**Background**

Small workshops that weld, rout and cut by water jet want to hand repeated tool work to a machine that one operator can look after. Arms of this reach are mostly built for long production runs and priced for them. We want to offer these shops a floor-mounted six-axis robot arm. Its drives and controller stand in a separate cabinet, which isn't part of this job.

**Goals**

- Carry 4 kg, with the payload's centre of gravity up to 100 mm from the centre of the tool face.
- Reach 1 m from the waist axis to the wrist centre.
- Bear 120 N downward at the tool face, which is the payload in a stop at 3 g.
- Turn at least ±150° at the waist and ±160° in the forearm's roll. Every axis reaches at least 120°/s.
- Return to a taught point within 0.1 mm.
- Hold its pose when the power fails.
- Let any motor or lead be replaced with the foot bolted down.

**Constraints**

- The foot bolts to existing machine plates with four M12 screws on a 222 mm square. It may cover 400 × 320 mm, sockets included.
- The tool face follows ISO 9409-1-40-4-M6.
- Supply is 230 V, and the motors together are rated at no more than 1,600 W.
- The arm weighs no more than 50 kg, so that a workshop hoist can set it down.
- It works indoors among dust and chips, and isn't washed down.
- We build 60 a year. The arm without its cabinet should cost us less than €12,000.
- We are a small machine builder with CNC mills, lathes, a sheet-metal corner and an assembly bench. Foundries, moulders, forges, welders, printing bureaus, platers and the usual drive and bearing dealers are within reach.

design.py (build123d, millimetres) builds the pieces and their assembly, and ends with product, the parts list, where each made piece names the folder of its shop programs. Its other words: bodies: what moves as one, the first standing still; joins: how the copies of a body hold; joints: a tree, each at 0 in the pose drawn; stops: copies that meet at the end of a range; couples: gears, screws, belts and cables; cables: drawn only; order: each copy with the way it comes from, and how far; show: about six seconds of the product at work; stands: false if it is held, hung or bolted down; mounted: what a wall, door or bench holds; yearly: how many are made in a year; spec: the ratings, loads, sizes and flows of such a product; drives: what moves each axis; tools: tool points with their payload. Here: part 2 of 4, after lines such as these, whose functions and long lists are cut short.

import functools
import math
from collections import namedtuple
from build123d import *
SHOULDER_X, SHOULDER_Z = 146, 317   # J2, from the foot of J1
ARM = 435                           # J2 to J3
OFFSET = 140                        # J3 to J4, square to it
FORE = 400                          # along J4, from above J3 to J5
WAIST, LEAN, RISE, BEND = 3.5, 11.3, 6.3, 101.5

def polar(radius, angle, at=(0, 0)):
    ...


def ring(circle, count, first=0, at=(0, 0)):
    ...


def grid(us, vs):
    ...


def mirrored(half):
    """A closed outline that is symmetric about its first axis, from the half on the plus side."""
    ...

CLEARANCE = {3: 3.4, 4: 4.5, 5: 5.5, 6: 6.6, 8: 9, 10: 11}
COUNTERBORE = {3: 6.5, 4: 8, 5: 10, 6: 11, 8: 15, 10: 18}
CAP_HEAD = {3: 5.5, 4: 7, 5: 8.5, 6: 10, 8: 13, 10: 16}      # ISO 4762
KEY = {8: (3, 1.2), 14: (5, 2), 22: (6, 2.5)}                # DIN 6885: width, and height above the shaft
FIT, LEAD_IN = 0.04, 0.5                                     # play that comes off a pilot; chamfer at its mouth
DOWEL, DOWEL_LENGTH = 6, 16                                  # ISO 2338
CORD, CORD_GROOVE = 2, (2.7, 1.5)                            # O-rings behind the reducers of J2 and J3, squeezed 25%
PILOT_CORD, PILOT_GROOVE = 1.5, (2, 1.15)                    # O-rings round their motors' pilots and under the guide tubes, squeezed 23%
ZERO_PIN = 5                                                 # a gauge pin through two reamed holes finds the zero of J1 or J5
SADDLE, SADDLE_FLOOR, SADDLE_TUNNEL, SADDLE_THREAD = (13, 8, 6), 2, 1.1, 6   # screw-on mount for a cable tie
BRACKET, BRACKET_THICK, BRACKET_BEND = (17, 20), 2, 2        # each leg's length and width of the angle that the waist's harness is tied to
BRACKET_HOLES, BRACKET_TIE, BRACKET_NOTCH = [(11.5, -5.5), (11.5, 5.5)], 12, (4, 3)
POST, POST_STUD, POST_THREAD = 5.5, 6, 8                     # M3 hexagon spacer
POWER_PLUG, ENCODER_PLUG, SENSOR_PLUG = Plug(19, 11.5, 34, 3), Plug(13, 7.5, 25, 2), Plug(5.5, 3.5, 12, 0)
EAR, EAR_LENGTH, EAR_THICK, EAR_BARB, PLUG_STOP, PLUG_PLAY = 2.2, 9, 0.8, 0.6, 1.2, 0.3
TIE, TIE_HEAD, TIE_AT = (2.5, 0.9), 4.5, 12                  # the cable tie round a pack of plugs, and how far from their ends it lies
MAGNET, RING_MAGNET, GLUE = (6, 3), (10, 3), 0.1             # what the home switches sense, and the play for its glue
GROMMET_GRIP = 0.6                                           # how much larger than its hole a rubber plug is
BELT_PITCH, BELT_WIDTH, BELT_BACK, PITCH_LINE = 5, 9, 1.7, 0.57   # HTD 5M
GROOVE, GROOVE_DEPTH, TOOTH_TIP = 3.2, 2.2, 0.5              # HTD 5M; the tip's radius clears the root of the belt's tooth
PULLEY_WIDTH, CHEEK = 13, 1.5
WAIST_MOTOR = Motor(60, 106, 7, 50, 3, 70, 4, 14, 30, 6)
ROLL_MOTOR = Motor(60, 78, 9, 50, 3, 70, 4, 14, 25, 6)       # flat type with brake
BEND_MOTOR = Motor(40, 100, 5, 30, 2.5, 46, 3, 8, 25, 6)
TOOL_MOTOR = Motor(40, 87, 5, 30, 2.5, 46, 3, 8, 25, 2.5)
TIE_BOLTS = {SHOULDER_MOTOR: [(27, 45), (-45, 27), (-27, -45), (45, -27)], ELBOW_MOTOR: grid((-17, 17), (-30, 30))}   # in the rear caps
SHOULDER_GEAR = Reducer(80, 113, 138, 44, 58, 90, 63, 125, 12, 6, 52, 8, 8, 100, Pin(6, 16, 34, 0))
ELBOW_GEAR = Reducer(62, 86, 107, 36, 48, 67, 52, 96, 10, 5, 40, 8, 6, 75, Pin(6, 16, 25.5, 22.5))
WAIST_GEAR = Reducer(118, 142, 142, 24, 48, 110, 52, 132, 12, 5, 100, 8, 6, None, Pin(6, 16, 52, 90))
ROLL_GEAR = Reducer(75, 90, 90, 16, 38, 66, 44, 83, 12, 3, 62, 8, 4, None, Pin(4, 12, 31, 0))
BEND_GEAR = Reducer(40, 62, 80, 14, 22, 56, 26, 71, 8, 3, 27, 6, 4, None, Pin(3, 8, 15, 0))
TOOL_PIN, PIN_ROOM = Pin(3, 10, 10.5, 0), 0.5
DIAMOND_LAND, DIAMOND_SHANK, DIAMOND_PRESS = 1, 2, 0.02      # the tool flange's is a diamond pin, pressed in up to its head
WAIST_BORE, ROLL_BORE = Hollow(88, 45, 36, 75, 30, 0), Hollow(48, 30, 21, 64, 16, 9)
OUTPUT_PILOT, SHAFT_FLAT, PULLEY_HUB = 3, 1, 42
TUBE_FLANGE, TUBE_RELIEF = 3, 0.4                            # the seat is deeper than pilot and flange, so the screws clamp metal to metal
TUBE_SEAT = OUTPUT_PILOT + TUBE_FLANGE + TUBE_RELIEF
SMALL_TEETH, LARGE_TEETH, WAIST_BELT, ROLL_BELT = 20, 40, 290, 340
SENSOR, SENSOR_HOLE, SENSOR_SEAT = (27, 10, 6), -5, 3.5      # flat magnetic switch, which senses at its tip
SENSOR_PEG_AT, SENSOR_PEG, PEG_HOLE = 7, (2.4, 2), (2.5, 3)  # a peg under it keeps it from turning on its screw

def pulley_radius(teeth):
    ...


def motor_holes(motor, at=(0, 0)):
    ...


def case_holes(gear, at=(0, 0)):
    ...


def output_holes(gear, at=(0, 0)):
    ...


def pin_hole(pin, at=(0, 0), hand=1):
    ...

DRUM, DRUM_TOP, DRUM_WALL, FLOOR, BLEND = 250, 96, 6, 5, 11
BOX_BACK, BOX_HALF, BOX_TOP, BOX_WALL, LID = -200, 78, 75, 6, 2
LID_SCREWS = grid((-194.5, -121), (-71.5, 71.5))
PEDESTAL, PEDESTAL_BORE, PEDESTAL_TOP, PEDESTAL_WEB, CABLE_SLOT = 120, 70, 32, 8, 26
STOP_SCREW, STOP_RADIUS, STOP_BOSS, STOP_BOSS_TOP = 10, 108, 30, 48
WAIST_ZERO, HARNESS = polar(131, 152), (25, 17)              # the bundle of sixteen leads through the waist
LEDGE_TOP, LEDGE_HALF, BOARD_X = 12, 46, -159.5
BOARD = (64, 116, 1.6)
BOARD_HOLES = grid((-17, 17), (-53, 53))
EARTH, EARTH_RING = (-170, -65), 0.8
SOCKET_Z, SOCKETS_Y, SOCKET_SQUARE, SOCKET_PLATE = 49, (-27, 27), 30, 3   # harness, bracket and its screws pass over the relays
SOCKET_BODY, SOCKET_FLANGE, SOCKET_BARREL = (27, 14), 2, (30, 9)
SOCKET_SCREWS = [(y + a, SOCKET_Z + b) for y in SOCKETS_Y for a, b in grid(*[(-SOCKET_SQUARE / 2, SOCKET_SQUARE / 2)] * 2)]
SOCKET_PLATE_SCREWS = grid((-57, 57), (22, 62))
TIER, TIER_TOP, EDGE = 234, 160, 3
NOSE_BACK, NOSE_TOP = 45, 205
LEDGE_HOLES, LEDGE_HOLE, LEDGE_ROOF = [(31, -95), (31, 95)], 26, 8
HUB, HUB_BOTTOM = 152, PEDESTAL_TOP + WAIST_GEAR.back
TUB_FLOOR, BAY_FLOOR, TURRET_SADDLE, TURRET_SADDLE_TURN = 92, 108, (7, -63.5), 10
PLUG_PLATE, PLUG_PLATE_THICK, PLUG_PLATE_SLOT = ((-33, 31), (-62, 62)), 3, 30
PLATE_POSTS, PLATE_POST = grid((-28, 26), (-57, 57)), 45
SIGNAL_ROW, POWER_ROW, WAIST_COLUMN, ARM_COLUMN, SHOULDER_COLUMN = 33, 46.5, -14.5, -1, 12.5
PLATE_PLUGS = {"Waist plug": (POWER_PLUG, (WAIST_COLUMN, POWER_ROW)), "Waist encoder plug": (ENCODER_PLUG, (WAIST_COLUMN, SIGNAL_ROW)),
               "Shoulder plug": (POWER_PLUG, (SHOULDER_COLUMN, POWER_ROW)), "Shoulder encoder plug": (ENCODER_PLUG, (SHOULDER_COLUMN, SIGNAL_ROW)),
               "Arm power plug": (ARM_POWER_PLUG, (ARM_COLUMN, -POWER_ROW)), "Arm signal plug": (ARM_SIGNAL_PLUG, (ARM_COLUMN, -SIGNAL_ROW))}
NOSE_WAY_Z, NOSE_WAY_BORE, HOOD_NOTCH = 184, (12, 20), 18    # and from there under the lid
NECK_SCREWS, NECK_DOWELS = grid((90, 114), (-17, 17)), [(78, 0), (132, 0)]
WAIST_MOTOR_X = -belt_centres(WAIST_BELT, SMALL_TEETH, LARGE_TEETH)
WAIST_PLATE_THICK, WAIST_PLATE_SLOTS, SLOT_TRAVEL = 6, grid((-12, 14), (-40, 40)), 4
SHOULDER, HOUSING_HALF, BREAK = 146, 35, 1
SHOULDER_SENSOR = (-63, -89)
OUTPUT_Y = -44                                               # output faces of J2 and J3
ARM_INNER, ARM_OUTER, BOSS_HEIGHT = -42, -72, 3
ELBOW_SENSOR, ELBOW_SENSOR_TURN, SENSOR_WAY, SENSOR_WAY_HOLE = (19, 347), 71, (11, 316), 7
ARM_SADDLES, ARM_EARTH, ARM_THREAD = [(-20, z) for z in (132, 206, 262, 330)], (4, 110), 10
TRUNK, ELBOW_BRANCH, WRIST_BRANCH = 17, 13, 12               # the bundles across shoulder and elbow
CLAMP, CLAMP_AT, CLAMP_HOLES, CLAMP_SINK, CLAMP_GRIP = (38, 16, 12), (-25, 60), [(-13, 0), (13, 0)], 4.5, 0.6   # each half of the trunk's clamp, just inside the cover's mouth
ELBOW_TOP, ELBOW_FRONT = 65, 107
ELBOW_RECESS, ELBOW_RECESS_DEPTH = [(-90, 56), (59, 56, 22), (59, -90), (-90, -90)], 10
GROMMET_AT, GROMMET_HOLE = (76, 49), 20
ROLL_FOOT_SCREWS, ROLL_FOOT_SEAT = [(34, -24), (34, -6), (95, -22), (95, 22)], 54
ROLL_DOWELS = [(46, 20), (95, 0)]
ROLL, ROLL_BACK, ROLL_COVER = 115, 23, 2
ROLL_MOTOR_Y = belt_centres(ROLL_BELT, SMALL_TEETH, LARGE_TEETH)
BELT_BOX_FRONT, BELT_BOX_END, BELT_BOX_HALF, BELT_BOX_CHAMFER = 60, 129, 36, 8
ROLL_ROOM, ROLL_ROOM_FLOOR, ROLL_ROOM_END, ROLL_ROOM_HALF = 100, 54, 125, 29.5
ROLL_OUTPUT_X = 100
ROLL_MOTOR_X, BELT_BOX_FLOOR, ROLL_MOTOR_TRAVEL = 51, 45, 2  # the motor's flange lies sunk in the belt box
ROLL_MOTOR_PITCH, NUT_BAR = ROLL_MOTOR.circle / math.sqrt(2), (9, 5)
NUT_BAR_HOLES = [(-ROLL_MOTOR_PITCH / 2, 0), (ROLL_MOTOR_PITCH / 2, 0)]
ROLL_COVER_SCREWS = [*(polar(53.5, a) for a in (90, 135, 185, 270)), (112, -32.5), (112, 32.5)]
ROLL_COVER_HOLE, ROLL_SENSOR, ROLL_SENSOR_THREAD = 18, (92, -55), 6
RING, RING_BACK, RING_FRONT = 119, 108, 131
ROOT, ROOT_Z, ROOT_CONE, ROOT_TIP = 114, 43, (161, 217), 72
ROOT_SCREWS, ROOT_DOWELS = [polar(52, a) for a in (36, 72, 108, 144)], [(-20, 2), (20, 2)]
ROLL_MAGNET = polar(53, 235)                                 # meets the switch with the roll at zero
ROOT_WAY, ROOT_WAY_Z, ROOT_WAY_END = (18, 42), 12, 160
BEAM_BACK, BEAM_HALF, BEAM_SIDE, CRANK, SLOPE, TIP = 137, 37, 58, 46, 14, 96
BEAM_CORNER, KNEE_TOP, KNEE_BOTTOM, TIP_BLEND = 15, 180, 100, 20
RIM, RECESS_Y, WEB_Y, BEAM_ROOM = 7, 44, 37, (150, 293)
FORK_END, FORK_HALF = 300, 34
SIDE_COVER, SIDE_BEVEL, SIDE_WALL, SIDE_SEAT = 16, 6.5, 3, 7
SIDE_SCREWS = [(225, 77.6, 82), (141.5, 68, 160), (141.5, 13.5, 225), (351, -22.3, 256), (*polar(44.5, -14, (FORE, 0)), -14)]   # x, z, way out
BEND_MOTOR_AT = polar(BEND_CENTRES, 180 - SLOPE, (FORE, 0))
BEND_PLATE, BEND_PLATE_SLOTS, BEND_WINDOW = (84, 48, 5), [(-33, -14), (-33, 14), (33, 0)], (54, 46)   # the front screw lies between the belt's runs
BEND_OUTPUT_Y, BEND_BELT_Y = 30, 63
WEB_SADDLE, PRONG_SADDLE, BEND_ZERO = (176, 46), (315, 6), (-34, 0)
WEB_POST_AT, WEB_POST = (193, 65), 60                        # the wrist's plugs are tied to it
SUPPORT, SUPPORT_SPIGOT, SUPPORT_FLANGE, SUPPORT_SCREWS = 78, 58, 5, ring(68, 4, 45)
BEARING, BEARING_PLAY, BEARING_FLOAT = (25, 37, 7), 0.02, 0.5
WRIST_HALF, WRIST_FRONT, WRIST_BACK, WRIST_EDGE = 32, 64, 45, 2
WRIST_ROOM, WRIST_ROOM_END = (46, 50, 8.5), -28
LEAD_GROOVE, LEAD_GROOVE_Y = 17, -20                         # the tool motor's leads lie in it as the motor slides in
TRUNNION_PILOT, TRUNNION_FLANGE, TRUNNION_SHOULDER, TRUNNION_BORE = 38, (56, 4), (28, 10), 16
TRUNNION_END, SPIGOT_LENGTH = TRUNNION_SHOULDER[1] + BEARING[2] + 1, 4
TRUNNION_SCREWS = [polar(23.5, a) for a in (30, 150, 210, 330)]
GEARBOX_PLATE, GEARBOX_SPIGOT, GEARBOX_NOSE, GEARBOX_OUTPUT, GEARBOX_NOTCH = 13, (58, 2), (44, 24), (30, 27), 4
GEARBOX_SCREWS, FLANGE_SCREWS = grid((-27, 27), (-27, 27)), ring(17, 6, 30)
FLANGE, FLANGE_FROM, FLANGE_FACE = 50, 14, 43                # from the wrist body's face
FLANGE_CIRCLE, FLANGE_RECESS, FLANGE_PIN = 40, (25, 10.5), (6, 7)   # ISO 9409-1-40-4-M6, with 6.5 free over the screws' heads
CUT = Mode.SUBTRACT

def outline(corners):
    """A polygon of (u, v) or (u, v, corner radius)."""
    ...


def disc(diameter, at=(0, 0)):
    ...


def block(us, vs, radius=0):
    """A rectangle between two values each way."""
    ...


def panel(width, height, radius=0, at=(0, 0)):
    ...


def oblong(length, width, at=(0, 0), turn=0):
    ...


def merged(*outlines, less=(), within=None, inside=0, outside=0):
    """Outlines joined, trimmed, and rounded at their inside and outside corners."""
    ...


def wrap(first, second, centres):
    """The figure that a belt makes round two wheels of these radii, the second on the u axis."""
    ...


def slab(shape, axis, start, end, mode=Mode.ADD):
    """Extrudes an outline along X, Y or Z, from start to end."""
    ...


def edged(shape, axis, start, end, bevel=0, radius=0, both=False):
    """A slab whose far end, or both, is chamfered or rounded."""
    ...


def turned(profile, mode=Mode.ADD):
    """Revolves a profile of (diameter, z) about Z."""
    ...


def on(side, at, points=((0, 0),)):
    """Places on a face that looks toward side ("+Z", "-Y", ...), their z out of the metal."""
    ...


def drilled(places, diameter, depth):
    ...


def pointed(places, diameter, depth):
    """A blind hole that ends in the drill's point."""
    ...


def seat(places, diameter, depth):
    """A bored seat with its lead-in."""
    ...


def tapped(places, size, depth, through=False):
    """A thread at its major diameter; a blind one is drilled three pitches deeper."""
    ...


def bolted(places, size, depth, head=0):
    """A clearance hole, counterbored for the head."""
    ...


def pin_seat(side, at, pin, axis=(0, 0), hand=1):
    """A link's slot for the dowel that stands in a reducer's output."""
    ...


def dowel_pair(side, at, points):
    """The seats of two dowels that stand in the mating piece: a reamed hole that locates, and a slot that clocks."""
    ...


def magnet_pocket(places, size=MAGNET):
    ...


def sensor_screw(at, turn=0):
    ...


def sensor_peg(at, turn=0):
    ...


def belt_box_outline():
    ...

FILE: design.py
def make_roll_housing():
    foot = block((-HOUSING_HALF, HOUSING_HALF), (ELBOW_TOP - OFFSET, 0))
    floor, motor = ROLL_OUTPUT_X - ROLL_GEAR.back, (ROLL_MOTOR_Y, 0)
    with BuildPart() as housing:
        slab(merged(disc(ROLL), foot, inside=BLEND - 2), "X", ROLL_BACK, ELBOW_FRONT)
        slab(merged(disc(ROLL), foot, belt_box_outline(), inside=BLEND - 2), "X", ROLL_BACK, BELT_BOX_FRONT)
        # the reducer's bore in front, the belt's room behind
        seat(on("+X", ELBOW_FRONT), ROLL_GEAR.flange + 1, ELBOW_FRONT - floor)
        seat(on("+X", floor), ROLL_GEAR.spigot, floor - ROLL_ROOM_FLOOR)
        slab(disc(ROLL_ROOM), "X", ROLL_BACK, ROLL_ROOM_FLOOR, CUT)
        room = merged(disc(ROLL_ROOM), block((0, ROLL_ROOM_END), (-ROLL_ROOM_HALF, ROLL_ROOM_HALF), 5.5), inside=5)
        slab(room, "X", ROLL_BACK, BELT_BOX_FLOOR, CUT)
        bolted(on("-X", ROLL_ROOM_FLOOR, case_holes(ROLL_GEAR)), ROLL_GEAR.screw, floor - ROLL_ROOM_FLOOR)
        # the motor slides in a recess and in slots to tension the belt
        frame, pilot = ROLL_MOTOR.frame + 1, ROLL_MOTOR.pilot + 0.4
        slab(panel(frame + ROLL_MOTOR_TRAVEL, frame, 5.5, motor), "X", ROLL_MOTOR_X, BELT_BOX_FRONT, CUT)
        slab(oblong(pilot + ROLL_MOTOR_TRAVEL, pilot, motor), "X", BELT_BOX_FLOOR, ROLL_MOTOR_X, CUT)
        for at in motor_holes(ROLL_MOTOR, motor):
            slab(oblong(CLEARANCE[4] + ROLL_MOTOR_TRAVEL, CLEARANCE[4], at), "X", BELT_BOX_FLOOR, ROLL_MOTOR_X, CUT)
        tapped(on("-X", ROLL_BACK, ROLL_COVER_SCREWS), 3, 7.5)
        tapped(on("-Z", ELBOW_TOP - OFFSET, ROLL_FOOT_SCREWS), 6, 16)
        dowel_pair("-Z", ELBOW_TOP - OFFSET, ROLL_DOWELS)
        tapped(on("-Y", -HOUSING_HALF, sensor_screw(ROLL_SENSOR)), 3, ROLL_SENSOR_THREAD)
        pointed(on("-Y", -HOUSING_HALF, sensor_peg(ROLL_SENSOR)), *PEG_HOLE)
    return housing.part


def make_nut_bar():
    """Takes two of the roll motor's screws, and slides with them behind the slots."""
    width, thick = NUT_BAR
    with BuildPart() as bar:
        slab(oblong(ROLL_MOTOR_PITCH + width, width), "Z", 0, thick)
        tapped(on("+Z", thick, NUT_BAR_HOLES), ROLL_MOTOR.screw, thick, through=True)
    return bar.part


def make_roll_cover():
    with BuildPart() as cover:
        slab(merged(disc(ROLL), belt_box_outline(), inside=BLEND - 2), "Z", 0, ROLL_COVER)
        bolted(on("+Z", ROLL_COVER, ROLL_COVER_SCREWS), 3, ROLL_COVER)
        drilled(on("+Z", ROLL_COVER), ROLL_COVER_HOLE, ROLL_COVER)
    return cover.part


def toothed(teeth):
    """An HTD 5M wheel: round-bottomed grooves in its rim."""
    radius = pulley_radius(teeth)
    with BuildSketch() as sketch:
        Circle(radius)
        with PolarLocations(radius - GROOVE_DEPTH + GROOVE, teeth, 180 / teeth):
            SlotOverall(2 * GROOVE, GROOVE, mode=CUT)
    return sketch.sketch


def set_screw_holes(hollow):
    """Where a large pulley's two set screws go in, through its hub if it has one, and how deep the wall is there."""
    radius, z = (PULLEY_HUB / 2, -(PULLEY_WIDTH + hollow.hub) / 2) if hollow.hub else (pulley_radius(LARGE_TEETH), 0)
    return on("+X", radius, [(0, z)]) + on("+Y", radius, [(0, z)]), radius - hollow.shaft / 2


def hollow_pulley(hollow):
    """The large pulley on a hollow input shaft, with two set screws on its flats."""
    half, (places, wall) = PULLEY_WIDTH / 2, set_screw_holes(hollow)
    with BuildPart() as pulley:
        slab(merged(toothed(LARGE_TEETH), outside=TOOTH_TIP), "Z", -half, half)
        if hollow.hub:
            slab(disc(PULLEY_HUB), "Z", -half - hollow.hub, -half)
        seat(on("-Z", -half - hollow.hub), hollow.shaft, PULLEY_WIDTH + hollow.hub)
        tapped(places, 4, wall + 1, through=True)
    return pulley.part


def make_waist_pulley():
    return hollow_pulley(WAIST_BORE)


def make_roll_pulley():
    return hollow_pulley(ROLL_BORE)


def tube_ring(hollow):
    """The bore of the O-ring under a guide tube's flange."""
    return hollow.pilot - 2 * PILOT_GROOVE[0]


def tube_profile(hollow):
    outside, flange, length = hollow.bore - 1.5, hollow.pilot - 0.4, TUBE_FLANGE + OUTPUT_PILOT + hollow.end + hollow.hub + 2
    step = PILOT_GROOVE[1] - TUBE_RELIEF
    return [(hollow.tube + 2, 0), (tube_ring(hollow), 0), (tube_ring(hollow), step), (flange, step), (flange, TUBE_FLANGE), (outside, TUBE_FLANGE), (outside, length - LEAD_IN),
            (outside - 2 * LEAD_IN, length), (hollow.tube + 2 * LEAD_IN, length), (hollow.tube, length - LEAD_IN), (hollow.tube, 1)]


def guide_tube(hollow):
    """Keeps the cables off a hollow input shaft; an O-ring presses its flange against the reducer's pilot."""
    with BuildPart() as tube:
        turned(tube_profile(hollow))
    return tube.part


def make_waist_tube():
    return guide_tube(WAIST_BORE)


def make_roll_tube():
    return guide_tube(ROLL_BORE)


# ================================================================ forearm
def root_profile():
    back, pilot, floor, bore = ROLL_OUTPUT_X, ROLL_BORE.pilot, ROLL_OUTPUT_X + TUBE_SEAT, ROOT_WAY[0]
    return [(pilot + 1, back), (ROLL_GEAR.output, back), (ROLL_GEAR.output, RING_BACK), (RING - 1, RING_BACK), (RING, RING_BACK + LEAD_IN), (RING, RING_FRONT - LEAD_IN),
            (RING - 1, RING_FRONT), (bore + 1, RING_FRONT), (bore, RING_FRONT - LEAD_IN), (bore, floor), (pilot, floor), (pilot, back + LEAD_IN)]


def make_root_ring():
    with BuildPart() as root:
        revolve(outline([(x, d / 2) for d, x in root_profile()]), Axis.X)
        bolted(on("+X", RING_FRONT, output_holes(ROLL_GEAR)), ROLL_GEAR.out_screw, RING_FRONT - ROLL_OUTPUT_X, 9)
        bolted(on("-X", RING_BACK, ROOT_SCREWS), 6, RING_FRONT - RING_BACK, 8)
        drilled(on("+X", RING_FRONT, ROOT_DOWELS), DOWEL, DOWEL_LENGTH / 2)
        pin_seat("-X", ROLL_OUTPUT_X, ROLL_GEAR.pin)
        magnet_pocket(on("-X", RING_BACK, [ROLL_MAGNET]), RING_MAGNET)
    return root.part


def crank(margin):
    """The forearm's lower edge from its knee to J5, and its upper edge back again, less a margin."""
    half, knee = BEAM_HALF - margin, FORE - CRANK / math.tan(math.radians(SLOPE))
    shift = half * math.tan(math.radians(SLOPE / 2))
    return [(knee - shift, CRANK - half, KNEE_BOTTOM + margin), polar(half, 270 - SLOPE, (FORE, 0)),
            polar(half, 90 - SLOPE, (FORE, 0)), (knee + shift, CRANK + half, KNEE_TOP - margin)]


def beam_outline(margin=0):
    """The side of the forearm and of its covers, less a margin all round."""
    back, low, high = BEAM_BACK + margin, CRANK - BEAM_HALF + margin, CRANK + BEAM_HALF - margin
    beam = outline([(back, low, 7), *crank(margin), (back + BEAM_CORNER, high, 12), (back, high - BEAM_CORNER, 12)])
    return merged(beam, disc(TIP - 2 * margin, (FORE, 0)), inside=TIP_BLEND + margin)


def on_slope(points):
    """Points about the bend motor's axis, along and across the forearm's slope."""
    return [polar(v, 90 - SLOPE, polar(u, -SLOPE, BEND_MOTOR_AT)) for u, v in points]


def make_forearm():
    tip = (FORE, 0)
    with BuildPart() as forearm:
        slab(beam_outline(), "Y", -BEAM_SIDE, BEAM_SIDE)
        root = outline([(RING_FRONT, 0), (RING_FRONT, ROOT / 2), (ROOT_CONE[0], ROOT / 2), (ROOT_CONE[1], ROOT_TIP / 2), (ROOT_CONE[1], 0)])
        revolve(Pos(0, 0, ROOT_Z) * root, Axis((0, 0, ROOT_Z), (1, 0, 0)))
        slab(block((FORK_END, 2 * FORE), (-FORK_HALF, FORK_HALF), BLEND), "Z", -TIP, TIP, CUT)
        # a recess under each cover, and the room of the bend motor between them
        for side in (-1, 1):
            slab(beam_outline(RIM), "Y", side * RECESS_Y, side * BEAM_SIDE, CUT)
            tapped(on("+Y" if side > 0 else "-Y", side * BEAM_SIDE, SIDE_SCREWS), 3, 7)
        room = outline([(BEAM_ROOM[0], CRANK - BEAM_HALF + RIM), *crank(RIM), (BEAM_ROOM[0], CRANK + BEAM_HALF - RIM, 20)])
        slab(merged(room, within=block(BEAM_ROOM, (-TIP, TIP)), outside=BLEND + 2), "Y", -RECESS_Y, WEB_Y, CUT)
        slab(Pos(*BEND_MOTOR_AT) * Rot(0, 0, -SLOPE) * panel(*BEND_WINDOW, 6.5), "Y", WEB_Y, RECESS_Y, CUT)
        tapped(on("+Y", RECESS_Y, on_slope(BEND_PLATE_SLOTS)), 4, RECESS_Y - WEB_Y, through=True)
        # the prongs: reducer in the far one, bearing support in the near one
        seat(on("+Y", RECESS_Y, [tip]), BEND_GEAR.body, RECESS_Y - FORK_HALF)
        tapped(on("+Y", RECESS_Y, case_holes(BEND_GEAR, tip)), BEND_GEAR.screw, RECESS_Y - FORK_HALF, through=True)
        seat(on("-Y", -RECESS_Y, [tip]), SUPPORT_SPIGOT, RECESS_Y - FORK_HALF)
        tapped(on("-Y", -RECESS_Y, [(FORE + x, z) for x, z in SUPPORT_SCREWS]), 4, RECESS_Y - FORK_HALF, through=True)
        drilled(on("-Y", -RECESS_Y, [(FORE + BEND_ZERO[0], BEND_ZERO[1])]), ZERO_PIN, RECESS_Y - FORK_HALF)
        tapped(on("+Y", RECESS_Y, [WEB_SADDLE, WEB_POST_AT]), 3, RECESS_Y - WEB_Y, through=True)
        tapped(on("-Y", -RECESS_Y, [PRONG_SADDLE]), 3, SADDLE_THREAD)
        # the root's face: screws, dowels and the cables' way in
        slab(oblong(ROOT_WAY[1], ROOT_WAY[0], (0, ROOT_WAY_Z), 90), "X", RING_FRONT, ROOT_WAY_END, CUT)
        tapped(on("-X", RING_FRONT, ROOT_SCREWS), 6, 12)
        dowel_pair("-X", RING_FRONT, ROOT_DOWELS)
    return forearm.part


def make_near_cover():
    face, top = -BEAM_SIDE, -BEAM_SIDE - SIDE_COVER
    with BuildPart() as cover:
        add(edged(beam_outline(), "Y", face, top, bevel=SIDE_BEVEL))
        slab(beam_outline(RIM + 2), "Y", face, top + SIDE_WALL, CUT)
        # each screw's head lies in a scallop at the edge
        for x, z, way in SIDE_SCREWS:
            slab(oblong(4 * COUNTERBORE[3], COUNTERBORE[3], polar(1.5 * COUNTERBORE[3], way, (x, z)), way), "Y", face - SIDE_SEAT, top, CUT)
        bolted(on("-Y", top, SIDE_SCREWS), 3, SIDE_COVER)
    return cover.part


def make_far_cover():
    with BuildPart() as cover:
        add(make_near_cover())
        mirror(about=Plane.XZ, mode=Mode.REPLACE)
    return cover.part


def make_bend_motor_plate():
    length, width, thick = BEND_PLATE
    with BuildPart() as plate:
        slab(panel(length, width, 4), "Z", 0, thick)
        seat(on("-Z", 0), BEND_MOTOR.pilot, thick)
        tapped(on("-Z", 0, motor_holes(BEND_MOTOR)), BEND_MOTOR.screw, thick, through=True)
        for at in BEND_PLATE_SLOTS:
            slab(oblong(CLEARANCE[4] + SLOT_TRAVEL, CLEARANCE[4], at), "Z", 0, thick, CUT)
    return plate.part


def support_profile():
    spigot, bore, lip, floor = SUPPORT_SPIGOT - FIT, BEARING[1] + BEARING_PLAY, BEARING[1] - 3.5, SUPPORT_FLANGE + BEARING_FLOAT
    return [(bore + 1, -SPIGOT_LENGTH), (spigot - 1, -SPIGOT_LENGTH), (spigot, LEAD_IN - SPIGOT_LENGTH), (spigot, 0), (SUPPORT, 0), (SUPPORT, SUPPORT_FLANGE), (bore + 9, SUPPORT_FLANGE),
            (bore + 9, SUPPORT_FLANGE + 3), (lip, SUPPORT_FLANGE + 3), (lip, floor), (bore, floor), (bore, LEAD_IN - SPIGOT_LENGTH)]


def make_bearing_support():
    with BuildPart() as support:
        turned(support_profile())
        bolted(on("+Z", SUPPORT_FLANGE, SUPPORT_SCREWS), 4, SUPPORT_FLANGE)
        bolted(on("+Z", SUPPORT_FLANGE, [BEND_ZERO]), ZERO_PIN, SUPPORT_FLANGE)
    return support.part


# ================================================================ wrist
def make_wrist_body():
    half, face = WRIST_HALF, WRIST_FRONT
    side = merged(disc(2 * WRIST_BACK), block((0, 2 * face), (-half, half)), within=block((-face, 2 * face), (-half, half)), outside=WRIST_EDGE + 1)
    with BuildPart() as wrist:
        add(edged(side, "Y", -half, half, bevel=WRIST_EDGE, both=True))
        slab(panel(2 * face, 2 * face), "X", face, 2 * face, CUT)
        # the tool motor's room, and the seats of gearbox, reducer and trunnion
        slab(merged(panel(*WRIST_ROOM), disc(LEAD_GROOVE, (LEAD_GROOVE_Y, 0))), "X", WRIST_ROOM_END, face, CUT)
        seat(on("+X", face), GEARBOX_SPIGOT[0], GEARBOX_SPIGOT[1] + 0.5)
        tapped(on("+X", face, GEARBOX_SCREWS), 4, 9)
        wall = half - WRIST_ROOM[0] / 2
        seat(on("+Y", half), BEND_GEAR.output, half - BEND_OUTPUT_Y)
        bolted(on("+Y", half, output_holes(BEND_GEAR)), BEND_GEAR.out_screw, wall)
        pin_seat("+Y", BEND_OUTPUT_Y, BEND_GEAR.pin)
        seat(on("-Y", -half), TRUNNION_PILOT, wall + 1)
        tapped(on("-Y", -half, TRUNNION_SCREWS), 3, wall, through=True)
        drilled(on("-Y", -half, [BEND_ZERO]), ZERO_PIN, 2 * ZERO_PIN)
    return wrist.part


def trunnion_profile():
    (flange, thick), (shoulder, high), pilot, journal = TRUNNION_FLANGE, TRUNNION_SHOULDER, TRUNNION_PILOT - FIT, BEARING[0] - BEARING_PLAY
    start, end = -SPIGOT_LENGTH, TRUNNION_END
    return [(TRUNNION_BORE + 1, start), (pilot - 1, start), (pilot, start + LEAD_IN), (pilot, 0), (flange, 0), (flange, thick), (shoulder, thick), (shoulder, high), (journal, high),
            (journal, end - LEAD_IN), (journal - 1, end), (TRUNNION_BORE + 1, end), (TRUNNION_BORE, end - LEAD_IN), (TRUNNION_BORE, start + LEAD_IN)]


def make_trunnion():
    with BuildPart() as trunnion:
        turned(trunnion_profile())
        bolted(on("+Z", TRUNNION_FLANGE[1], TRUNNION_SCREWS), 3, TRUNNION_FLANGE[1])
    return trunnion.part


def flange_profile():
    skirt, floor, (pilot, output), (recess, deep) = GEARBOX_NOSE[0] + 1, GEARBOX_NOSE[1] + 1, GEARBOX_OUTPUT, FLANGE_RECESS
    return [(0, output), (pilot, output), (pilot, floor + LEAD_IN), (pilot + 1, floor), (skirt, floor), (skirt, FLANGE_FROM), (FLANGE, FLANGE_FROM), (FLANGE, FLANGE_FACE - LEAD_IN),
            (FLANGE - 1, FLANGE_FACE), (recess + 1, FLANGE_FACE), (recess, FLANGE_FACE - LEAD_IN), (recess, FLANGE_FACE - deep), (0, FLANGE_FACE - deep)]


def make_tool_flange():
    floor = FLANGE_FACE - FLANGE_RECESS[1]
    with BuildPart() as flange:
        turned(flange_profile())
        tapped(on("+Z", FLANGE_FACE, ring(FLANGE_CIRCLE, 4, 45)), 6, 10)
        drilled(on("+Z", FLANGE_FACE, ring(FLANGE_CIRCLE, 1)), *FLANGE_PIN)
        bolted(on("+Z", floor, FLANGE_SCREWS), 4, floor - GEARBOX_OUTPUT[1])
        drilled(on("+Z", floor, pin_hole(TOOL_PIN)), DIAMOND_SHANK, floor - GEARBOX_OUTPUT[1])
    return flange.part


# ================================================================ bought drives, to their catalogue sizes
def octagon(across, corner):
    return outline(mirrored([(-across / 2, across / 2 - corner), (corner - across / 2, across / 2), (across / 2 - corner, across / 2), (across / 2, across / 2 - corner)]))


def key_outline(shaft, play=0):
    width, height = KEY[shaft]
    return block((0, shaft / 2 + height + play), (-width / 2 - play, width / 2 + play))


def motor_case(motor):
    """A servo's case, with all but its rotor: flange on z = 0, shaft toward +z, the outlet of its two leads toward +x."""
    cap, corner = round(0.24 * motor.length), round(0.15 * motor.frame)
    with BuildPart() as case:
        slab(octagon(motor.frame, corner / 3), "Z", -motor.flange, 0)
        slab(octagon(motor.frame - 1, corner), "Z", cap - motor.length, -motor.flange)
        slab(octagon(motor.frame, corner), "Z", -motor.length, cap - motor.length)
        slab(disc(motor.pilot - FIT), "Z", 0, motor.boss)
        slab(panel(0.35 * motor.frame, 0.7 * cap, 2, (0, cap - motor.length)), "X", 0, motor.frame / 2 + motor.outlet)
        bolted(on("+Z", 0, motor_holes(motor)), motor.screw, motor.flange)
        for angle, at in zip(range(45, 360, 90), motor_holes(motor)):
            head = CAP_HEAD[motor.screw] + 1.5
            slab(oblong(3 * head, head, polar(head, angle, at), angle), "Z", -motor.length, -motor.flange, CUT)
        if motor in TIE_BOLTS:
            tapped(on("-Z", -motor.length, TIE_BOLTS[motor]), 4, 14, through=True)
        turned(rotor_profile(motor, 0.05)[:-3] + [(motor.shaft + 0.1, motor.boss), (0, motor.boss)], CUT)
    return case.part


def rotor_profile(motor, play=0):
    shaft, core = motor.shaft + 2 * play, round(0.45 * motor.frame) + 20 * play
    tail, back, front = 6 - motor.length, round(-0.6 * motor.length) - play, play - motor.flange - 4
    return [(0, tail - 10 * play), (shaft, tail - 10 * play), (shaft, back), (core, back), (core, front), (shaft, front), (shaft, motor.reach - LEAD_IN), (shaft - 1, motor.reach), (0, motor.reach)]


def motor_rotor(motor):
    with BuildPart() as rotor:
        turned(rotor_profile(motor))
        slab(key_outline(motor.shaft), "Z", motor.boss + 3, motor.reach - 1)
    return rotor.part


def keyed_bore(shaft, start, end):
    slab(merged(disc(shaft), key_outline(shaft, 0.01)), "Z", start, end, CUT)


def seal_groove(gear):
    middle, (width, depth) = gear.seal + CORD, CORD_GROOVE
    slab(merged(disc(middle + width), less=[disc(middle - width)]), "Z", gear.back - depth, gear.back, CUT)


def roller_ring(bore, start, play=0):
    """The crossed roller bearing, as the ring by which an output runs in its case."""
    return [(bore + 2 * play, start - play), (bore + 8 + 2 * play, start - play), (bore + 8 + 2 * play, start + 4 + play), (bore + 2 * play, start + 4 + play)]


def cup_case(gear, motor):
    """Case and circular spline of a cup-type unit, with the input's bearing; the output face lies on z = 0."""
    hub = motor.shaft + 14.1
    with BuildPart() as case:
        turned([(gear.output + 0.1, 4), *roller_ring(gear.output, 12, 0.05), (gear.output + 0.1, gear.back - 1), (hub, gear.back - 1), (hub, gear.end),
                (gear.spigot - 1, gear.end), (gear.spigot - FIT, gear.end - LEAD_IN), (gear.spigot - FIT, gear.back), (gear.flange, gear.back), (gear.flange, gear.front), (gear.body - 1, gear.front), (gear.body - 1, 4)])
        bolted(on("-Z", gear.front, case_holes(gear)), gear.screw, gear.back - gear.front)
        seal_groove(gear)
    return case.part


def cup_output(gear):
    """Output flange and flexspline."""
    size = gear.output - FIT
    with BuildPart() as output:
        turned([(0, 0), (size - 1, 0), (size, LEAD_IN), *roller_ring(size, 12), (size, gear.back - 1.1), (size - 2, gear.back - 1.1), (size - 2, gear.front - 0.05),
                (size - 6, gear.front - 0.05), (size - 6, 22), (0, 22)])
        tapped(on("-Z", 0, output_holes(gear)), gear.out_screw, 2 * gear.out_screw + 2, through=True)
        drilled(on("-Z", 0, pin_hole(gear.pin)), gear.pin.d, gear.pin.length / 2)
    return output.part


def wave_generator(gear, motor):
    size, hub = gear.output - 2.2, motor.shaft + 14
    with BuildPart() as generator:
        turned([(0, gear.front), (size, gear.front), (size, gear.back - 1.1), (hub, gear.back - 1.1), (hub, gear.back + 12), (0, gear.back + 12)])
        keyed_bore(motor.shaft, gear.front, gear.back + 12)
    return generator.part


def hollow_case(gear, hollow):
    """Case and flexspline of a hollow-shaft unit; the output face lies on z = 0."""
    inner, shaft = gear.output - 20, hollow.shaft + 0.1
    with BuildPart() as case:
        turned([(inner + 0.1, gear.front), *roller_ring(inner, gear.front + 6, 0.05), (inner + 0.1, gear.back - 4), (shaft, gear.back - 4), (shaft, gear.end), (gear.spigot - 1, gear.end),
                (gear.spigot - FIT, gear.end - LEAD_IN), (gear.spigot - FIT, gear.back), (gear.flange, gear.back), (gear.flange, gear.front)])
        if gear is WAIST_GEAR:
            bolted(on("-Z", gear.front, case_holes(gear)), gear.screw, gear.back - gear.front)
        else:
            tapped(on("+Z", gear.back, case_holes(gear)), gear.screw, 12, through=True)
    return case.part


def hollow_output(gear, hollow):
    """Circular spline, with the inner ring of the output bearing."""
    inner, pilot, shaft = gear.output - 20, hollow.pilot - FIT, hollow.shaft + 0.1
    with BuildPart() as output:
        turned([(hollow.bore, -OUTPUT_PILOT), (pilot - 1, -OUTPUT_PILOT), (pilot, LEAD_IN - OUTPUT_PILOT), (pilot, 0), (gear.output, 0), (gear.output, gear.front - 0.5), (inner, gear.front - 0.5),
                *roller_ring(inner, gear.front + 6), (inner, gear.back - 4.5), (inner - 8, gear.back - 4.5), (inner - 8, gear.front - 0.05), (shaft, gear.front - 0.05), (shaft, 3), (hollow.bore, 3)])
        tapped(on("-Z", 0, output_holes(gear)), gear.out_screw, 2 * gear.out_screw + 4, through=True)
        drilled(on("-Z", 0, pin_hole(gear.pin)), gear.pin.d, gear.pin.length / 2)
    return output.part


def hollow_input(gear, hollow):
    """Wave generator on its hollow shaft, which has two flats for the pulley."""
    shaft, wave, flat = hollow.shaft - FIT / 2, gear.output - 28.2, hollow.shaft / 2 - SHAFT_FLAT
    with BuildPart() as generator:
        turned([(hollow.bore, 4), (shaft, 4), (shaft, gear.front), (wave, gear.front), (wave, gear.back - 4.05), (shaft, gear.back - 4.05),
                (shaft, hollow.end - LEAD_IN), (shaft - 1, hollow.end), (hollow.bore, hollow.end)])
        for turn in (0, 90):
            slab(Rot(0, 0, turn) * block((flat, shaft), (-shaft, shaft)), "Z", hollow.end - PULLEY_WIDTH, hollow.end, CUT)
    return generator.part

def flat_case(gear):
    """The flat unit of J5, with an input shaft; the output face lies on z = 0."""
    body, shaft = gear.body - FIT, BEND_MOTOR.shaft + 0.1
    with BuildPart() as case:
        turned([(gear.output + 0.1, 5), *roller_ring(gear.output, 8, 0.05), (gear.output + 0.1, gear.back - 1), (shaft, gear.back - 1), (shaft, gear.end), (gear.spigot, gear.end),
                (gear.spigot, gear.back), (gear.flange, gear.back), (gear.flange, gear.front), (body, gear.front), (body, 5 + LEAD_IN), (body - 1, 5)])
        bolted(on("+Z", gear.back, case_holes(gear)), gear.screw, gear.back - gear.front)
    return case.part


def flat_output(gear):
    size = gear.output - FIT
    with BuildPart() as output:
        turned([(0, 0), (size - 1, 0), (size, LEAD_IN), *roller_ring(size, 8), (size, gear.back - 1.1), (size - 2, gear.back - 1.1), (size - 2, gear.front), (0, gear.front)])
        tapped(on("-Z", 0, output_holes(gear)), gear.out_screw, 11, through=True)
        drilled(on("-Z", 0, pin_hole(gear.pin)), gear.pin.d, gear.pin.length / 2)
    return output.part


def flat_input(gear):
    shaft, wave, end = BEND_MOTOR.shaft, gear.output - 2.2, BEND_BELT_Y + PULLEY_WIDTH / 2 - BEND_OUTPUT_Y
    with BuildPart() as generator:
        turned([(0, gear.front + 0.05), (wave, gear.front + 0.05), (wave, gear.back - 1.05), (shaft, gear.back - 1.05), (shaft, end), (0, end)])
        slab(key_outline(shaft), "Z", gear.end + 1, end)
    return generator.part


def gearbox_case():
    """The flanged gearbox of J6; the face that lies on the wrist body is z = 0."""
    (spigot, deep), (nose, length), output = GEARBOX_SPIGOT, GEARBOX_NOSE, GEARBOX_OUTPUT[0]
    with BuildPart() as case:
        slab(octagon(2 * WRIST_HALF, WRIST_EDGE), "Z", 0, GEARBOX_PLATE)
        slab(disc(spigot - FIT), "Z", -deep, 0)
        slab(disc(nose), "Z", GEARBOX_PLATE, length)
        turned([(0, -deep), (TOOL_MOTOR.pilot, -deep), (TOOL_MOTOR.pilot, 1), (output - 8, 1), (output - 8, 3), (output + 0.1, 3), *roller_ring(output, 17, 0.05), (output + 0.1, length), (0, length)], CUT)
        for x, y in GEARBOX_SCREWS:
            slab(panel(16, 16, 4, (x + math.copysign(4, x), y + math.copysign(4, y))), "Z", GEARBOX_PLATE - GEARBOX_NOTCH, GEARBOX_PLATE, CUT)
        bolted(on("+Z", GEARBOX_PLATE, GEARBOX_SCREWS), 4, GEARBOX_PLATE)
        tapped(on("-Z", -deep, motor_holes(TOOL_MOTOR)), TOOL_MOTOR.screw, 9, through=True)
    return case.part


def gearbox_output():
    size, face = GEARBOX_OUTPUT[0] - FIT, GEARBOX_OUTPUT[1]
    with BuildPart() as output:
        turned([(size - 2, 4), (size, 4), *roller_ring(size, 17), (size, face - LEAD_IN), (size - 1, face), (0, face), (0, face - 3), (TOOL_MOTOR.shaft + 3.5, face - 3), (TOOL_MOTOR.shaft + 3.5, 15), (size - 2, 15)])
        tapped(on("+Z", face, FLANGE_SCREWS), 4, 9, through=True)
        drilled(on("+Z", face, pin_hole(TOOL_PIN)), TOOL_PIN.d, TOOL_PIN.length / 2)
    return output.part


def gearbox_input():
    with BuildPart() as generator:
        slab(disc(GEARBOX_OUTPUT[0] - 2.2), "Z", 3.05, 14.95)
        keyed_bore(TOOL_MOTOR.shaft, 3, 15)
    return generator.part


def set_screw_top(shaft):
    """How far from the axis the top of the M3 x 3 set screw lies that bears on a pulley's key."""
    return shaft / 2 + KEY[shaft][1] + 3


def stock_pulley(teeth, shaft):
    radius, half = pulley_radius(teeth), PULLEY_WIDTH / 2
    with BuildPart() as pulley:
        slab(toothed(teeth), "Z", -half, half)
        for side in (-1, 1):
            slab(disc(2 * radius + 5), "Z", side * (half - CHEEK), side * half)
        keyed_bore(shaft, -half, half)
        tapped(on("+X", radius), 3, radius - shaft / 2, through=True)
    return pulley.part


def timing_belt(first, second, centres):
    """A belt round two pulleys of these teeth, the second on the x axis; its teeth aren't drawn"""
    radii = pulley_radius(first), pulley_radius(second)
    with BuildPart() as belt:
        slab(merged(wrap(*(r + BELT_BACK for r in radii), centres), less=[wrap(*radii, centres)]), "Z", -BELT_WIDTH / 2, BELT_WIDTH / 2)
    return belt.part


# ================================================================ other bought parts
def bearing_ring(inner):
    bore, outside, width = BEARING
    race = [(28.8, 2), (31, 2), (31, width - 2), (28.8, width - 2)]
    with BuildPart() as part:
        if inner:
            turned([(bore, 0), (28.8, 0), *race, (28.8, width), (bore, width)])
        else:
            turned([(outside, 0), (29, 0), (29, 1.95), (31.1, 1.95), (31.1, width - 1.95), (29, width - 1.95), (29, width), (outside, width)])
    return part.part


def o_ring(bore, cord=CORD):
    with BuildPart() as seal:
        Torus((bore + cord) / 2, cord / 2)
    return seal.part


def magnet(diameter, height):
    with BuildPart() as part:
        add(edged(disc(diameter), "Z", 0, height, bevel=0.15, both=True))
    return part.part


def home_sensor():
    with BuildPart() as sensor:
        slab(panel(*SENSOR[:2], 1), "Z", 0, SENSOR[2])
        slab(disc(SENSOR_PEG[0], *sensor_peg((0, 0))), "Z", 0, -SENSOR_PEG[1])
        bolted(on("+Z", SENSOR[2], sensor_screw((0, 0))), 3, SENSOR[2], SENSOR[2] - SENSOR_SEAT)
    return sensor.part


def panel_socket():
    """A keyed circular socket that is fitted from behind; the front of its square flange lies on z = 0."""
    (body, back), (barrel, front) = SOCKET_BODY, SOCKET_BARREL
    with BuildPart() as socket:
        slab(panel(SOCKET_SQUARE + 8, SOCKET_SQUARE + 8, 4), "Z", -SOCKET_FLANGE, 0)
        slab(disc(body), "Z", -back, 0)
        slab(disc(barrel), "Z", 0, front)
        slab(merged(disc(body - 2), less=[panel(3, 4, at=(0, body / 2 - 1))]), "Z", 1, front, CUT)
        bolted(on("+Z", 0, grid(*[(-SOCKET_SQUARE / 2, SOCKET_SQUARE / 2)] * 2)), 3, SOCKET_FLANGE)
    return socket.part


def grommet(hole, bore, length=8, sheet=None):
    """A rubber plug in a hole whose mouth is z = 0; in a sheet, it has a second lip behind."""
    plug = hole + GROMMET_GRIP
    tail = [(hole, 0), (hole, -sheet), (hole + 4, -sheet), (hole + 4, -sheet - 1.5), (bore, -sheet - 1.5)] if sheet else [(plug, 0), (plug, 1 - length), (hole - 1, -length), (bore, -length)]
    with BuildPart() as bush:
        turned([(bore, 1.5), (hole + 3, 1.5), (hole + 4, 0), *tail])
    return bush.part


def washer(bore, outside, thick):
    with BuildPart() as part:
        turned([(bore, 0), (outside, 0), (outside, thick), (bore, thick)])
    return part.part


def ring_terminal():
    with BuildPart() as lug:
        slab(merged(disc(8), block((-2, 2), (-8, 0)), less=[disc(4.3)]), "Z", 0, EARTH_RING)
        slab(merged(disc(4.6, (0, 2.3)), less=[disc(3.2, (0, 2.3))]), "Y", -7, -16)
    return lug.part


def shank(size, length):
    tip = min(0.12 * size, 0.6)
    return [(0, -length), (size - 2 * tip, -length), (size, tip - length), (size, 0)]


def hex_socket(across, top, depth):
    slab(outline(ring(across / math.cos(math.pi / 6), 6)), "Z", top - depth, top, CUT)


@functools.cache
def screw(standard, size, length):
    """ISO 4762 cap screw, ISO 7380 button head, ISO 7045 pan head or ISO 4026 set screw."""
    with BuildPart() as part:
        if standard == "ISO4762":
            head = CAP_HEAD[size]
            turned([*shank(size, length), (head, 0), (head, 0.9 * size), (head - 0.2 * size, size), (0, size)])
            hex_socket({3: 2.5, 4: 3, 5: 4, 6: 5, 8: 6, 10: 8}[size], size, 0.55 * size)
        elif standard == "ISO7380":
            turned([*shank(size, length), (1.9 * size, 0), (1.9 * size, 0.1 * size), (1.5 * size, 0.38 * size), (0.8 * size, 0.55 * size), (0, 0.55 * size)])
            hex_socket(0.625 * size, 0.55 * size, 0.35 * size)
        elif standard == "ISO7045":
            head, height = {3: (5.6, 2.4), 4: (8, 3.1)}[size]
            turned([*shank(size, length), (head, 0), (head, 0.45 * height), (0.6 * head, height), (0, height)])
            slab(merged(panel(0.5 * head, 0.8), panel(0.8, 0.5 * head)), "Z", 0.4 * height, height, CUT)
        else:
            turned([*shank(size, length), (0, 0)])
            hex_socket(size / 2, 0, 0.39 * length)
    return part.part


def dowel(diameter=DOWEL, length=DOWEL_LENGTH):
    tip = 0.1 * diameter
    with BuildPart() as pin:
        turned([(0, 0), (diameter - 2 * tip, 0), (diameter, tip), (diameter, length - tip), (diameter - 2 * tip, length), (0, length)])
    return pin.part


def diamond_pin(diameter, length):
    """A stepped pin whose head, the lower half, is relieved to two lands on the y axis, so it leaves x free."""
    radius, land, tip, stem = diameter / 2, DIAMOND_LAND / 2, 0.1 * diameter, DIAMOND_SHANK + DIAMOND_PRESS
    diamond = outline([(radius - land, 0), (land, radius), (-land, radius), (land - radius, 0), (-land, -radius), (land, -radius)])
    with BuildPart() as pin:
        turned([(0, 0), (diameter - 2 * tip, 0), (diameter, tip), (diameter, length / 2), (stem, length / 2), (stem, length - tip), (stem - 2 * tip, length), (0, length)])
        slab(merged(disc(2 * diameter), less=[diamond]), "Z", 0, length / 2, CUT)
    return pin.part


def saddle():
    """A mount with a sunk screw; the bundle lies across it along y, and the tie passes under it along x."""
    length, width, height = SADDLE
    with BuildPart() as mount:
        slab(panel(length, width, 2), "Z", 0, height)
        slab(panel(3, 1, at=(0, height - SADDLE_TUNNEL)), "X", -length, length, CUT)
        bolted(on("+Z", height), 3, height, height - SADDLE_FLOOR)
    return mount.part


def post(length):
    """A hexagon spacer that stands on z = 0, with its stud below and a thread in its top."""
    with BuildPart() as spacer:
        turned([*shank(3, POST_STUD), (0, 0)])
        slab(outline(ring(POST / math.cos(math.pi / 6), 6)), "Z", 0, length)
        tapped(on("+Z", length), 3, POST_THREAD)
    return spacer.part


def clamp_half():
    """Half of a cable clamp, its split on z = 0; the bore lies along y and flares at both mouths."""
    (length, width, height), radius = CLAMP, (TRUNK - CLAMP_GRIP) / 2
    with BuildPart() as half:
        slab(panel(length, width, 2), "Z", 0, height)
        revolve(outline(mirrored([(0, width / 2), (radius + 1.5, width / 2), (radius, width / 2 - 3, 6)])), Axis.Y, mode=CUT)
        bolted(on("+Z", height, CLAMP_HOLES), 4, height, CLAMP_SINK)
    return half.part


def cable_tie(us, vs):
    """A tie drawn tight round what lies between two values each way."""
    width, thick = TIE
    with BuildPart() as band:
        slab(block(*((low - thick, high + thick) for low, high in (us, vs)), thick), "Z", -width / 2, width / 2)
        slab(block((us[0] - TIE_HEAD, us[0]), (0, TIE_HEAD), thick), "Z", -TIE_HEAD / 2, TIE_HEAD / 2)
        slab(block(us, vs), "Z", -width, width, CUT)
    return band.part


def plug_pair(kind, ears=False):
    """Plug and socket, mated, with the end toward the motor on z = 0; the latch is on the other half, toward +y."""
    width, thick, length, latch = kind
    edge, top = width / 2 + EAR, -EAR_LENGTH - PLUG_PLATE_THICK
    ear = [(0, 0), (edge, 0), (edge, 3 - EAR_LENGTH), (edge + EAR_BARB, -EAR_LENGTH), (edge, -EAR_LENGTH), (edge, top), (edge - EAR_THICK, top), (edge - EAR_THICK, -1), (0, -1)]
    with BuildPart() as pair:
        slab(panel(width, thick), "Z", 0, -0.7 * length)
        slab(panel(width - 1, thick - 1), "Z", -0.7 * length, -length)
        if latch:
            slab(block((-2, 2), (0, thick / 2 + latch)), "Z", -0.6 * length, 2 - length)
        if ears:
            slab(panel(width, thick + 2 * PLUG_STOP), "Z", top, top - PLUG_STOP)
            for side in (-1, 1):
                slab(outline([(side * x, z) for x, z in ear]), "Y", -2, 2)
    return pair.part


# ================================================================ where everything sits
BASE = Location()
TURRET = Rot(0, 0, WAIST)
SHOULDER_AT = TURRET * Pos(SHOULDER_X, 0, SHOULDER_Z)
UPPER_ARM = SHOULDER_AT * Rot(0, -LEAN, 0)
ELBOW_AT = UPPER_ARM * Pos(0, 0, ARM) * Rot(0, LEAN - RISE, 0)
FOREARM = ELBOW_AT * Pos(0, 0, OFFSET)
WRIST = FOREARM * Pos(FORE, 0, 0) * Rot(0, BEND, 0)


def at(frame, side, height, points=((0, 0),), turn=0):
    return [frame * place * Rot(0, 0, turn) for place in on(side, height, points)]


def one(frame, side, height, point=(0, 0), turn=0):
    return at(frame, side, height, [point], turn)[0]


SOCKET_FACE = BOX_BACK - SOCKET_PLATE
EARTH_AT = {"Base": one(BASE, "+Z", LEDGE_TOP, EARTH, 90), "Arm": one(UPPER_ARM, "-Y", ARM_OUTER, ARM_EARTH, -40)}
SOCKET_PLATE_AT = Pos(SOCKET_FACE, 0, 0) * Plane.YZ.location
BOARD_AT = Pos(BOARD_X, 0, LEDGE_TOP)
WAIST_GEAR_AT = TURRET * Pos(0, 0, PEDESTAL_TOP)
WAIST_OUTPUT_AT = Pos(0, 0, PEDESTAL_TOP)
WAIST_PULLEY_AT = WAIST_GEAR_AT * Pos(0, 0, WAIST_BORE.end - PULLEY_WIDTH / 2)
WAIST_PLATE_AT = TURRET * Pos(WAIST_MOTOR_X, 0, BAY_FLOOR)
WAIST_MOTOR_AT = one(WAIST_PLATE_AT, "-Z", WAIST_PLATE_THICK)
WAIST_PINION_AT = WAIST_MOTOR_AT * Pos(0, 0, WAIST_MOTOR_AT.position.Z - WAIST_PULLEY_AT.position.Z)
SHOULDER_GEAR_AT = one(SHOULDER_AT, "+Y", OUTPUT_Y)
SHOULDER_MOTOR_AT = one(SHOULDER_AT, "-Y", HOUSING_HALF, turn=-90)
SHOULDER_INPUT_AT = one(SHOULDER_AT, "+Y", OUTPUT_Y, turn=90)
ELBOW_GEAR_AT = one(ELBOW_AT, "+Y", OUTPUT_Y)
ELBOW_MOTOR_AT = one(ELBOW_AT, "-Y", HOUSING_HALF - ELBOW_RECESS_DEPTH)
ROLL_GEAR_AT = one(FOREARM, "-X", ROLL_OUTPUT_X)
ROLL_BELT_X = ROLL_OUTPUT_X - ROLL_BORE.end - ROLL_BORE.hub + PULLEY_WIDTH / 2
ROLL_PULLEY_AT = one(FOREARM, "-X", ROLL_BELT_X)
ROLL_MOTOR_AT = one(FOREARM, "-X", ROLL_MOTOR_X, (ROLL_MOTOR_Y, 0), 90)
ROLL_PINION_AT = ROLL_MOTOR_AT * Pos(0, 0, ROLL_MOTOR_X - ROLL_BELT_X)
ROLL_COVER_AT = FOREARM * Pos(ROLL_BACK - ROLL_COVER, 0, 0) * Plane.YZ.location
BEND_GEAR_AT = one(FOREARM, "+Y", BEND_OUTPUT_Y, (FORE, 0))
BEND_PULLEY_AT = BEND_GEAR_AT * Pos(0, 0, BEND_BELT_Y - BEND_OUTPUT_Y)
BEND_PLATE_AT = one(FOREARM, "+Y", RECESS_Y, BEND_MOTOR_AT, 180 + SLOPE)
BEND_SLIDE_AT = BEND_PLATE_AT * Rot(0, 0, 180)                # x along the belt, toward J5
BEND_PINION_AT = BEND_PLATE_AT * Pos(0, 0, BEND_BELT_Y - RECESS_Y)
SUPPORT_AT = one(FOREARM, "-Y", -RECESS_Y, (FORE, 0))
TRUNNION_AT = one(WRIST, "-Y", -WRIST_HALF)
BEARING_AT = TRUNNION_AT * Pos(0, 0, TRUNNION_SHOULDER[1])
GEARBOX_AT = one(WRIST, "+X", WRIST_FRONT)
TOOL_MOTOR_AT = GEARBOX_AT * Pos(0, 0, -GEARBOX_SPIGOT[1]) * Rot(0, 0, 180)
SENSORS = {"Shoulder sensor": one(SHOULDER_AT, "-Y", -HOUSING_HALF, SHOULDER_SENSOR),
           "Elbow sensor": one(UPPER_ARM, "+Y", ARM_INNER, ELBOW_SENSOR, -ELBOW_SENSOR_TURN),
           "Roll sensor": one(FOREARM, "-Y", -HOUSING_HALF, ROLL_SENSOR)}
ELBOW_GROMMETS = [one(ELBOW_AT, "-Y", -HOUSING_HALF, GROMMET_AT), one(ELBOW_AT, "+Y", HOUSING_HALF, GROMMET_AT)]
TURRET_GROMMETS = at(TURRET, "+Z", TIER_TOP, LEDGE_HOLES)
NUT_BARS = at(FOREARM, "-X", BELT_BOX_FLOOR, [(ROLL_MOTOR_Y, side * ROLL_MOTOR_PITCH / 2) for side in (-1, 1)])
NECK_PINS = at(TURRET, "+Z", NOSE_TOP - DOWEL_LENGTH / 2, NECK_DOWELS)
ROLL_PINS = at(ELBOW_AT, "+Z", ELBOW_TOP - DOWEL_LENGTH / 2, ROLL_DOWELS)
ROOT_PINS = at(FOREARM, "+X", RING_FRONT - DOWEL_LENGTH / 2, ROOT_DOWELS)
OUTPUTS = {"Waist": WAIST_OUTPUT_AT, "Shoulder": one(UPPER_ARM, "+Y", OUTPUT_Y), "Elbow": one(UPPER_ARM, "+Y", OUTPUT_Y, (0, ARM)),
           "Roll": ROLL_GEAR_AT, "Bend": one(WRIST, "+Y", BEND_OUTPUT_Y), "Tool": GEARBOX_AT * Pos(0, 0, GEARBOX_OUTPUT[1])}
OUTPUT_PINS = dict(zip(OUTPUTS, (WAIST_GEAR.pin, SHOULDER_GEAR.pin, ELBOW_GEAR.pin, ROLL_GEAR.pin, BEND_GEAR.pin, TOOL_PIN)))
SADDLES = {"Turret": at(TURRET, "+Z", BAY_FLOOR, [TURRET_SADDLE], TURRET_SADDLE_TURN), "Arm": at(UPPER_ARM, "-Y", ARM_OUTER, ARM_SADDLES),
           "Forearm": [one(FOREARM, "-Y", WEB_Y, WEB_SADDLE, 90), one(FOREARM, "-Y", -RECESS_Y, PRONG_SADDLE, 90 - SLOPE)]}
PLUG_PLATE_AT = TURRET * Pos(0, 0, BAY_FLOOR + PLATE_POST)
BRACKETS = {"Box": one(BASE, "-X", -DRUM / 2, (HARNESS[0] / 2, SOCKET_Z)), "Turret": PLUG_PLATE_AT * Pos(HARNESS[1] / 2, 0, PLUG_PLATE_THICK)}
TRUNK_Y = ARM_OUTER - CLAMP[2]
CLAMP_HALVES = [one(UPPER_ARM, side, TRUNK_Y, CLAMP_AT) for side in ("+Y", "-Y")]
# The plugs, with z toward motor or switch: in the turret's plate, in a pack on the arm's third saddle, and in one on the forearm's post
Fitted = namedtuple("Fitted", "body kind place")
PLUG_FOOT, ARM_PACK, FOREARM_PACK = BAY_FLOOR + PLATE_POST - EAR_LENGTH, ARM_SADDLES[2][1] + 12, -31
PACKS = {"upper arm": one(UPPER_ARM, "+Z", ARM_PACK, (9.5, ARM_OUTER - SADDLE[2]), 180),
         "forearm": one(FOREARM, "-Y", FOREARM_PACK, WEB_POST_AT, 90) * Pos(-2 * POWER_PLUG.width - POST / 2, -ENCODER_PLUG.thick - POWER_PLUG.thick / 2)}
PACK_SIZES = {"upper arm": ((0, ENCODER_PLUG.width + 2 * POWER_PLUG.width), (TIE[1] / 2 - SADDLE_TUNNEL, 2 * ENCODER_PLUG.thick)),
              "forearm": ((0, 2 * POWER_PLUG.width + POST), (0, ENCODER_PLUG.thick + POWER_PLUG.thick))}


def packed(body, kind, u, v, turn=0):
    """A plug with its corner at that place in the link's pack."""
    return Fitted(body, kind, PACKS[body] * Pos(u + kind.width / 2, v + kind.thick / 2, min(0, kind.length / 2 - TIE_AT)) * Rot(0, 0, turn))


PLUGS = {
    **{name: Fitted("turret", kind, one(TURRET, "-Z", PLUG_FOOT, middle, 180 if middle[1] in (POWER_ROW, -SIGNAL_ROW) else 0)) for name, (kind, middle) in PLATE_PLUGS.items()},
    "Shoulder sensor plug": Fitted("turret", SENSOR_PLUG, one(TURRET * Pos(25, -22.5, NOSE_WAY_Z - 2) * Rot(0, 0, -40), "+X", 0)),
    "Roll encoder plug": packed("upper arm", ENCODER_PLUG, 0, 0, 180),
    "Elbow encoder plug": packed("upper arm", ENCODER_PLUG, 0, ENCODER_PLUG.thick),
    "Elbow plug": packed("upper arm", POWER_PLUG, ENCODER_PLUG.width, 0),
    "Roll plug": packed("upper arm", POWER_PLUG, ENCODER_PLUG.width + POWER_PLUG.width, 0),
    "Elbow sensor plug": packed("upper arm", SENSOR_PLUG, ENCODER_PLUG.width, POWER_PLUG.thick),
    "Roll sensor plug": packed("upper arm", SENSOR_PLUG, ENCODER_PLUG.width + 2 * POWER_PLUG.width - SENSOR_PLUG.width, POWER_PLUG.thick),
    "Bend encoder plug": packed("forearm", ENCODER_PLUG, 0, 0, 180),
    "Tool encoder plug": packed("forearm", ENCODER_PLUG, ENCODER_PLUG.width, 0, 180),
    "Tool plug": packed("forearm", POWER_PLUG, 0, ENCODER_PLUG.thick),
    "Bend plug": packed("forearm", POWER_PLUG, POWER_PLUG.width, ENCODER_PLUG.thick),
}


def pack_tie(body):
    return PACKS[body] * Pos(0, 0, -TIE_AT) * cable_tie(*PACK_SIZES[body])


def plug(name):
    return PLUGS[name].place * plug_pair(PLUGS[name].kind, ears=name in PLATE_PLUGS)


def plugs_on(body):
    return [name for name, fitted in PLUGS.items() if fitted.body == body]


def output_dowel(axis):
    pin = OUTPUT_PINS[axis]
    return OUTPUTS[axis] * Pos(*pin_hole(pin)[0], -pin.length / 2) * (diamond_pin if pin is TOOL_PIN else dowel)(pin.d, pin.length)


def tube_at(place, lift=0):
    return place * Pos(0, 0, lift - OUTPUT_PILOT - TUBE_FLANGE)


def tube_seal(place, hollow):
    return tube_at(place, PILOT_GROOVE[1] / 2 - TUBE_RELIEF) * o_ring(tube_ring(hollow), PILOT_CORD)


def seal_at(place, gear):
    return place * Pos(0, 0, gear.back - CORD_GROOVE[1] + CORD / 2)


def pilot_seal_at(place):
    return place * Pos(0, 0, PILOT_GROOVE[1] / 2)


def sensor_screw_at(name):
    return at(SENSORS[name], "+Z", SENSOR_SEAT, sensor_screw((0, 0)))


def on_flats(place, hollow):
    holes, wall = set_screw_holes(hollow)
    return [place * hole * Pos(0, 0, 6 - SHAFT_FLAT - wall) for hole in holes]


def in_saddles(link):
    return [place * Pos(0, 0, SADDLE_FLOOR) for place in SADDLES[link]]


def on_key(place, shaft):
    return at(place, "+X", set_screw_top(shaft))


CAP, BUTTON, PAN, GRUB = "ISO4762", "ISO7380", "ISO7045", "ISO4026"
Screws = namedtuple("Screws", "body standard size length places washer", defaults=[False])
# All but the earth screws go in with medium thread locker; those whose heads lie on slots have a washer.
# The screws on the reducers' outputs are class 10.9, tightened to 3.5 N m (M4), 11 (M6) and 27 (M8)
SCREWS = {
    "Board screw": Screws("base", PAN, 3, 8, at(BOARD_AT, "+Z", BOARD[2], BOARD_HOLES)),
    "Base earth screw": Screws("base", PAN, 4, 8, at(EARTH_AT["Base"], "+Z", 2 * EARTH_RING)),
    "Socket screw": Screws("base", PAN, 3, 5, at(BASE, "+X", BOX_BACK + SOCKET_FLANGE, SOCKET_SCREWS)),
    "Socket plate screw": Screws("base", BUTTON, 4, 8, at(BASE, "-X", SOCKET_FACE, SOCKET_PLATE_SCREWS)),
    "Box lid screw": Screws("base", CAP, 4, 10, at(BASE, "+Z", BOX_TOP + LID, LID_SCREWS)),
    "Waist output screw": Screws("base", CAP, 6, 35, at(BASE, "-Z", 7, output_holes(WAIST_GEAR))),
    "Box bracket screw": Screws("base", PAN, 3, 8, at(BRACKETS["Box"], "+Z", BRACKET_THICK, BRACKET_HOLES)),
    "Turret bracket screw": Screws("turret", PAN, 3, 6, at(BRACKETS["Turret"], "+Z", BRACKET_THICK, BRACKET_HOLES)),
    "Plug plate screw": Screws("turret", PAN, 3, 8, at(PLUG_PLATE_AT, "+Z", PLUG_PLATE_THICK, PLATE_POSTS)),
    "Stop screw": Screws("turret", CAP, STOP_SCREW, 16, at(TURRET, "-Z", HUB_BOTTOM, [(-STOP_RADIUS, 0)])),
    "Turret saddle screw": Screws("turret", PAN, 3, 6, in_saddles("Turret")),
    "Waist case screw": Screws("turret", CAP, 5, 35, at(WAIST_GEAR_AT, "-Z", WAIST_GEAR.front, case_holes(WAIST_GEAR))),
    "Waist pulley screw": Screws("waist input", GRUB, 4, 6, on_flats(WAIST_PULLEY_AT, WAIST_BORE)),
    "Waist pinion screw": Screws("waist rotor", GRUB, 3, 3, on_key(WAIST_PINION_AT, WAIST_MOTOR.shaft)),
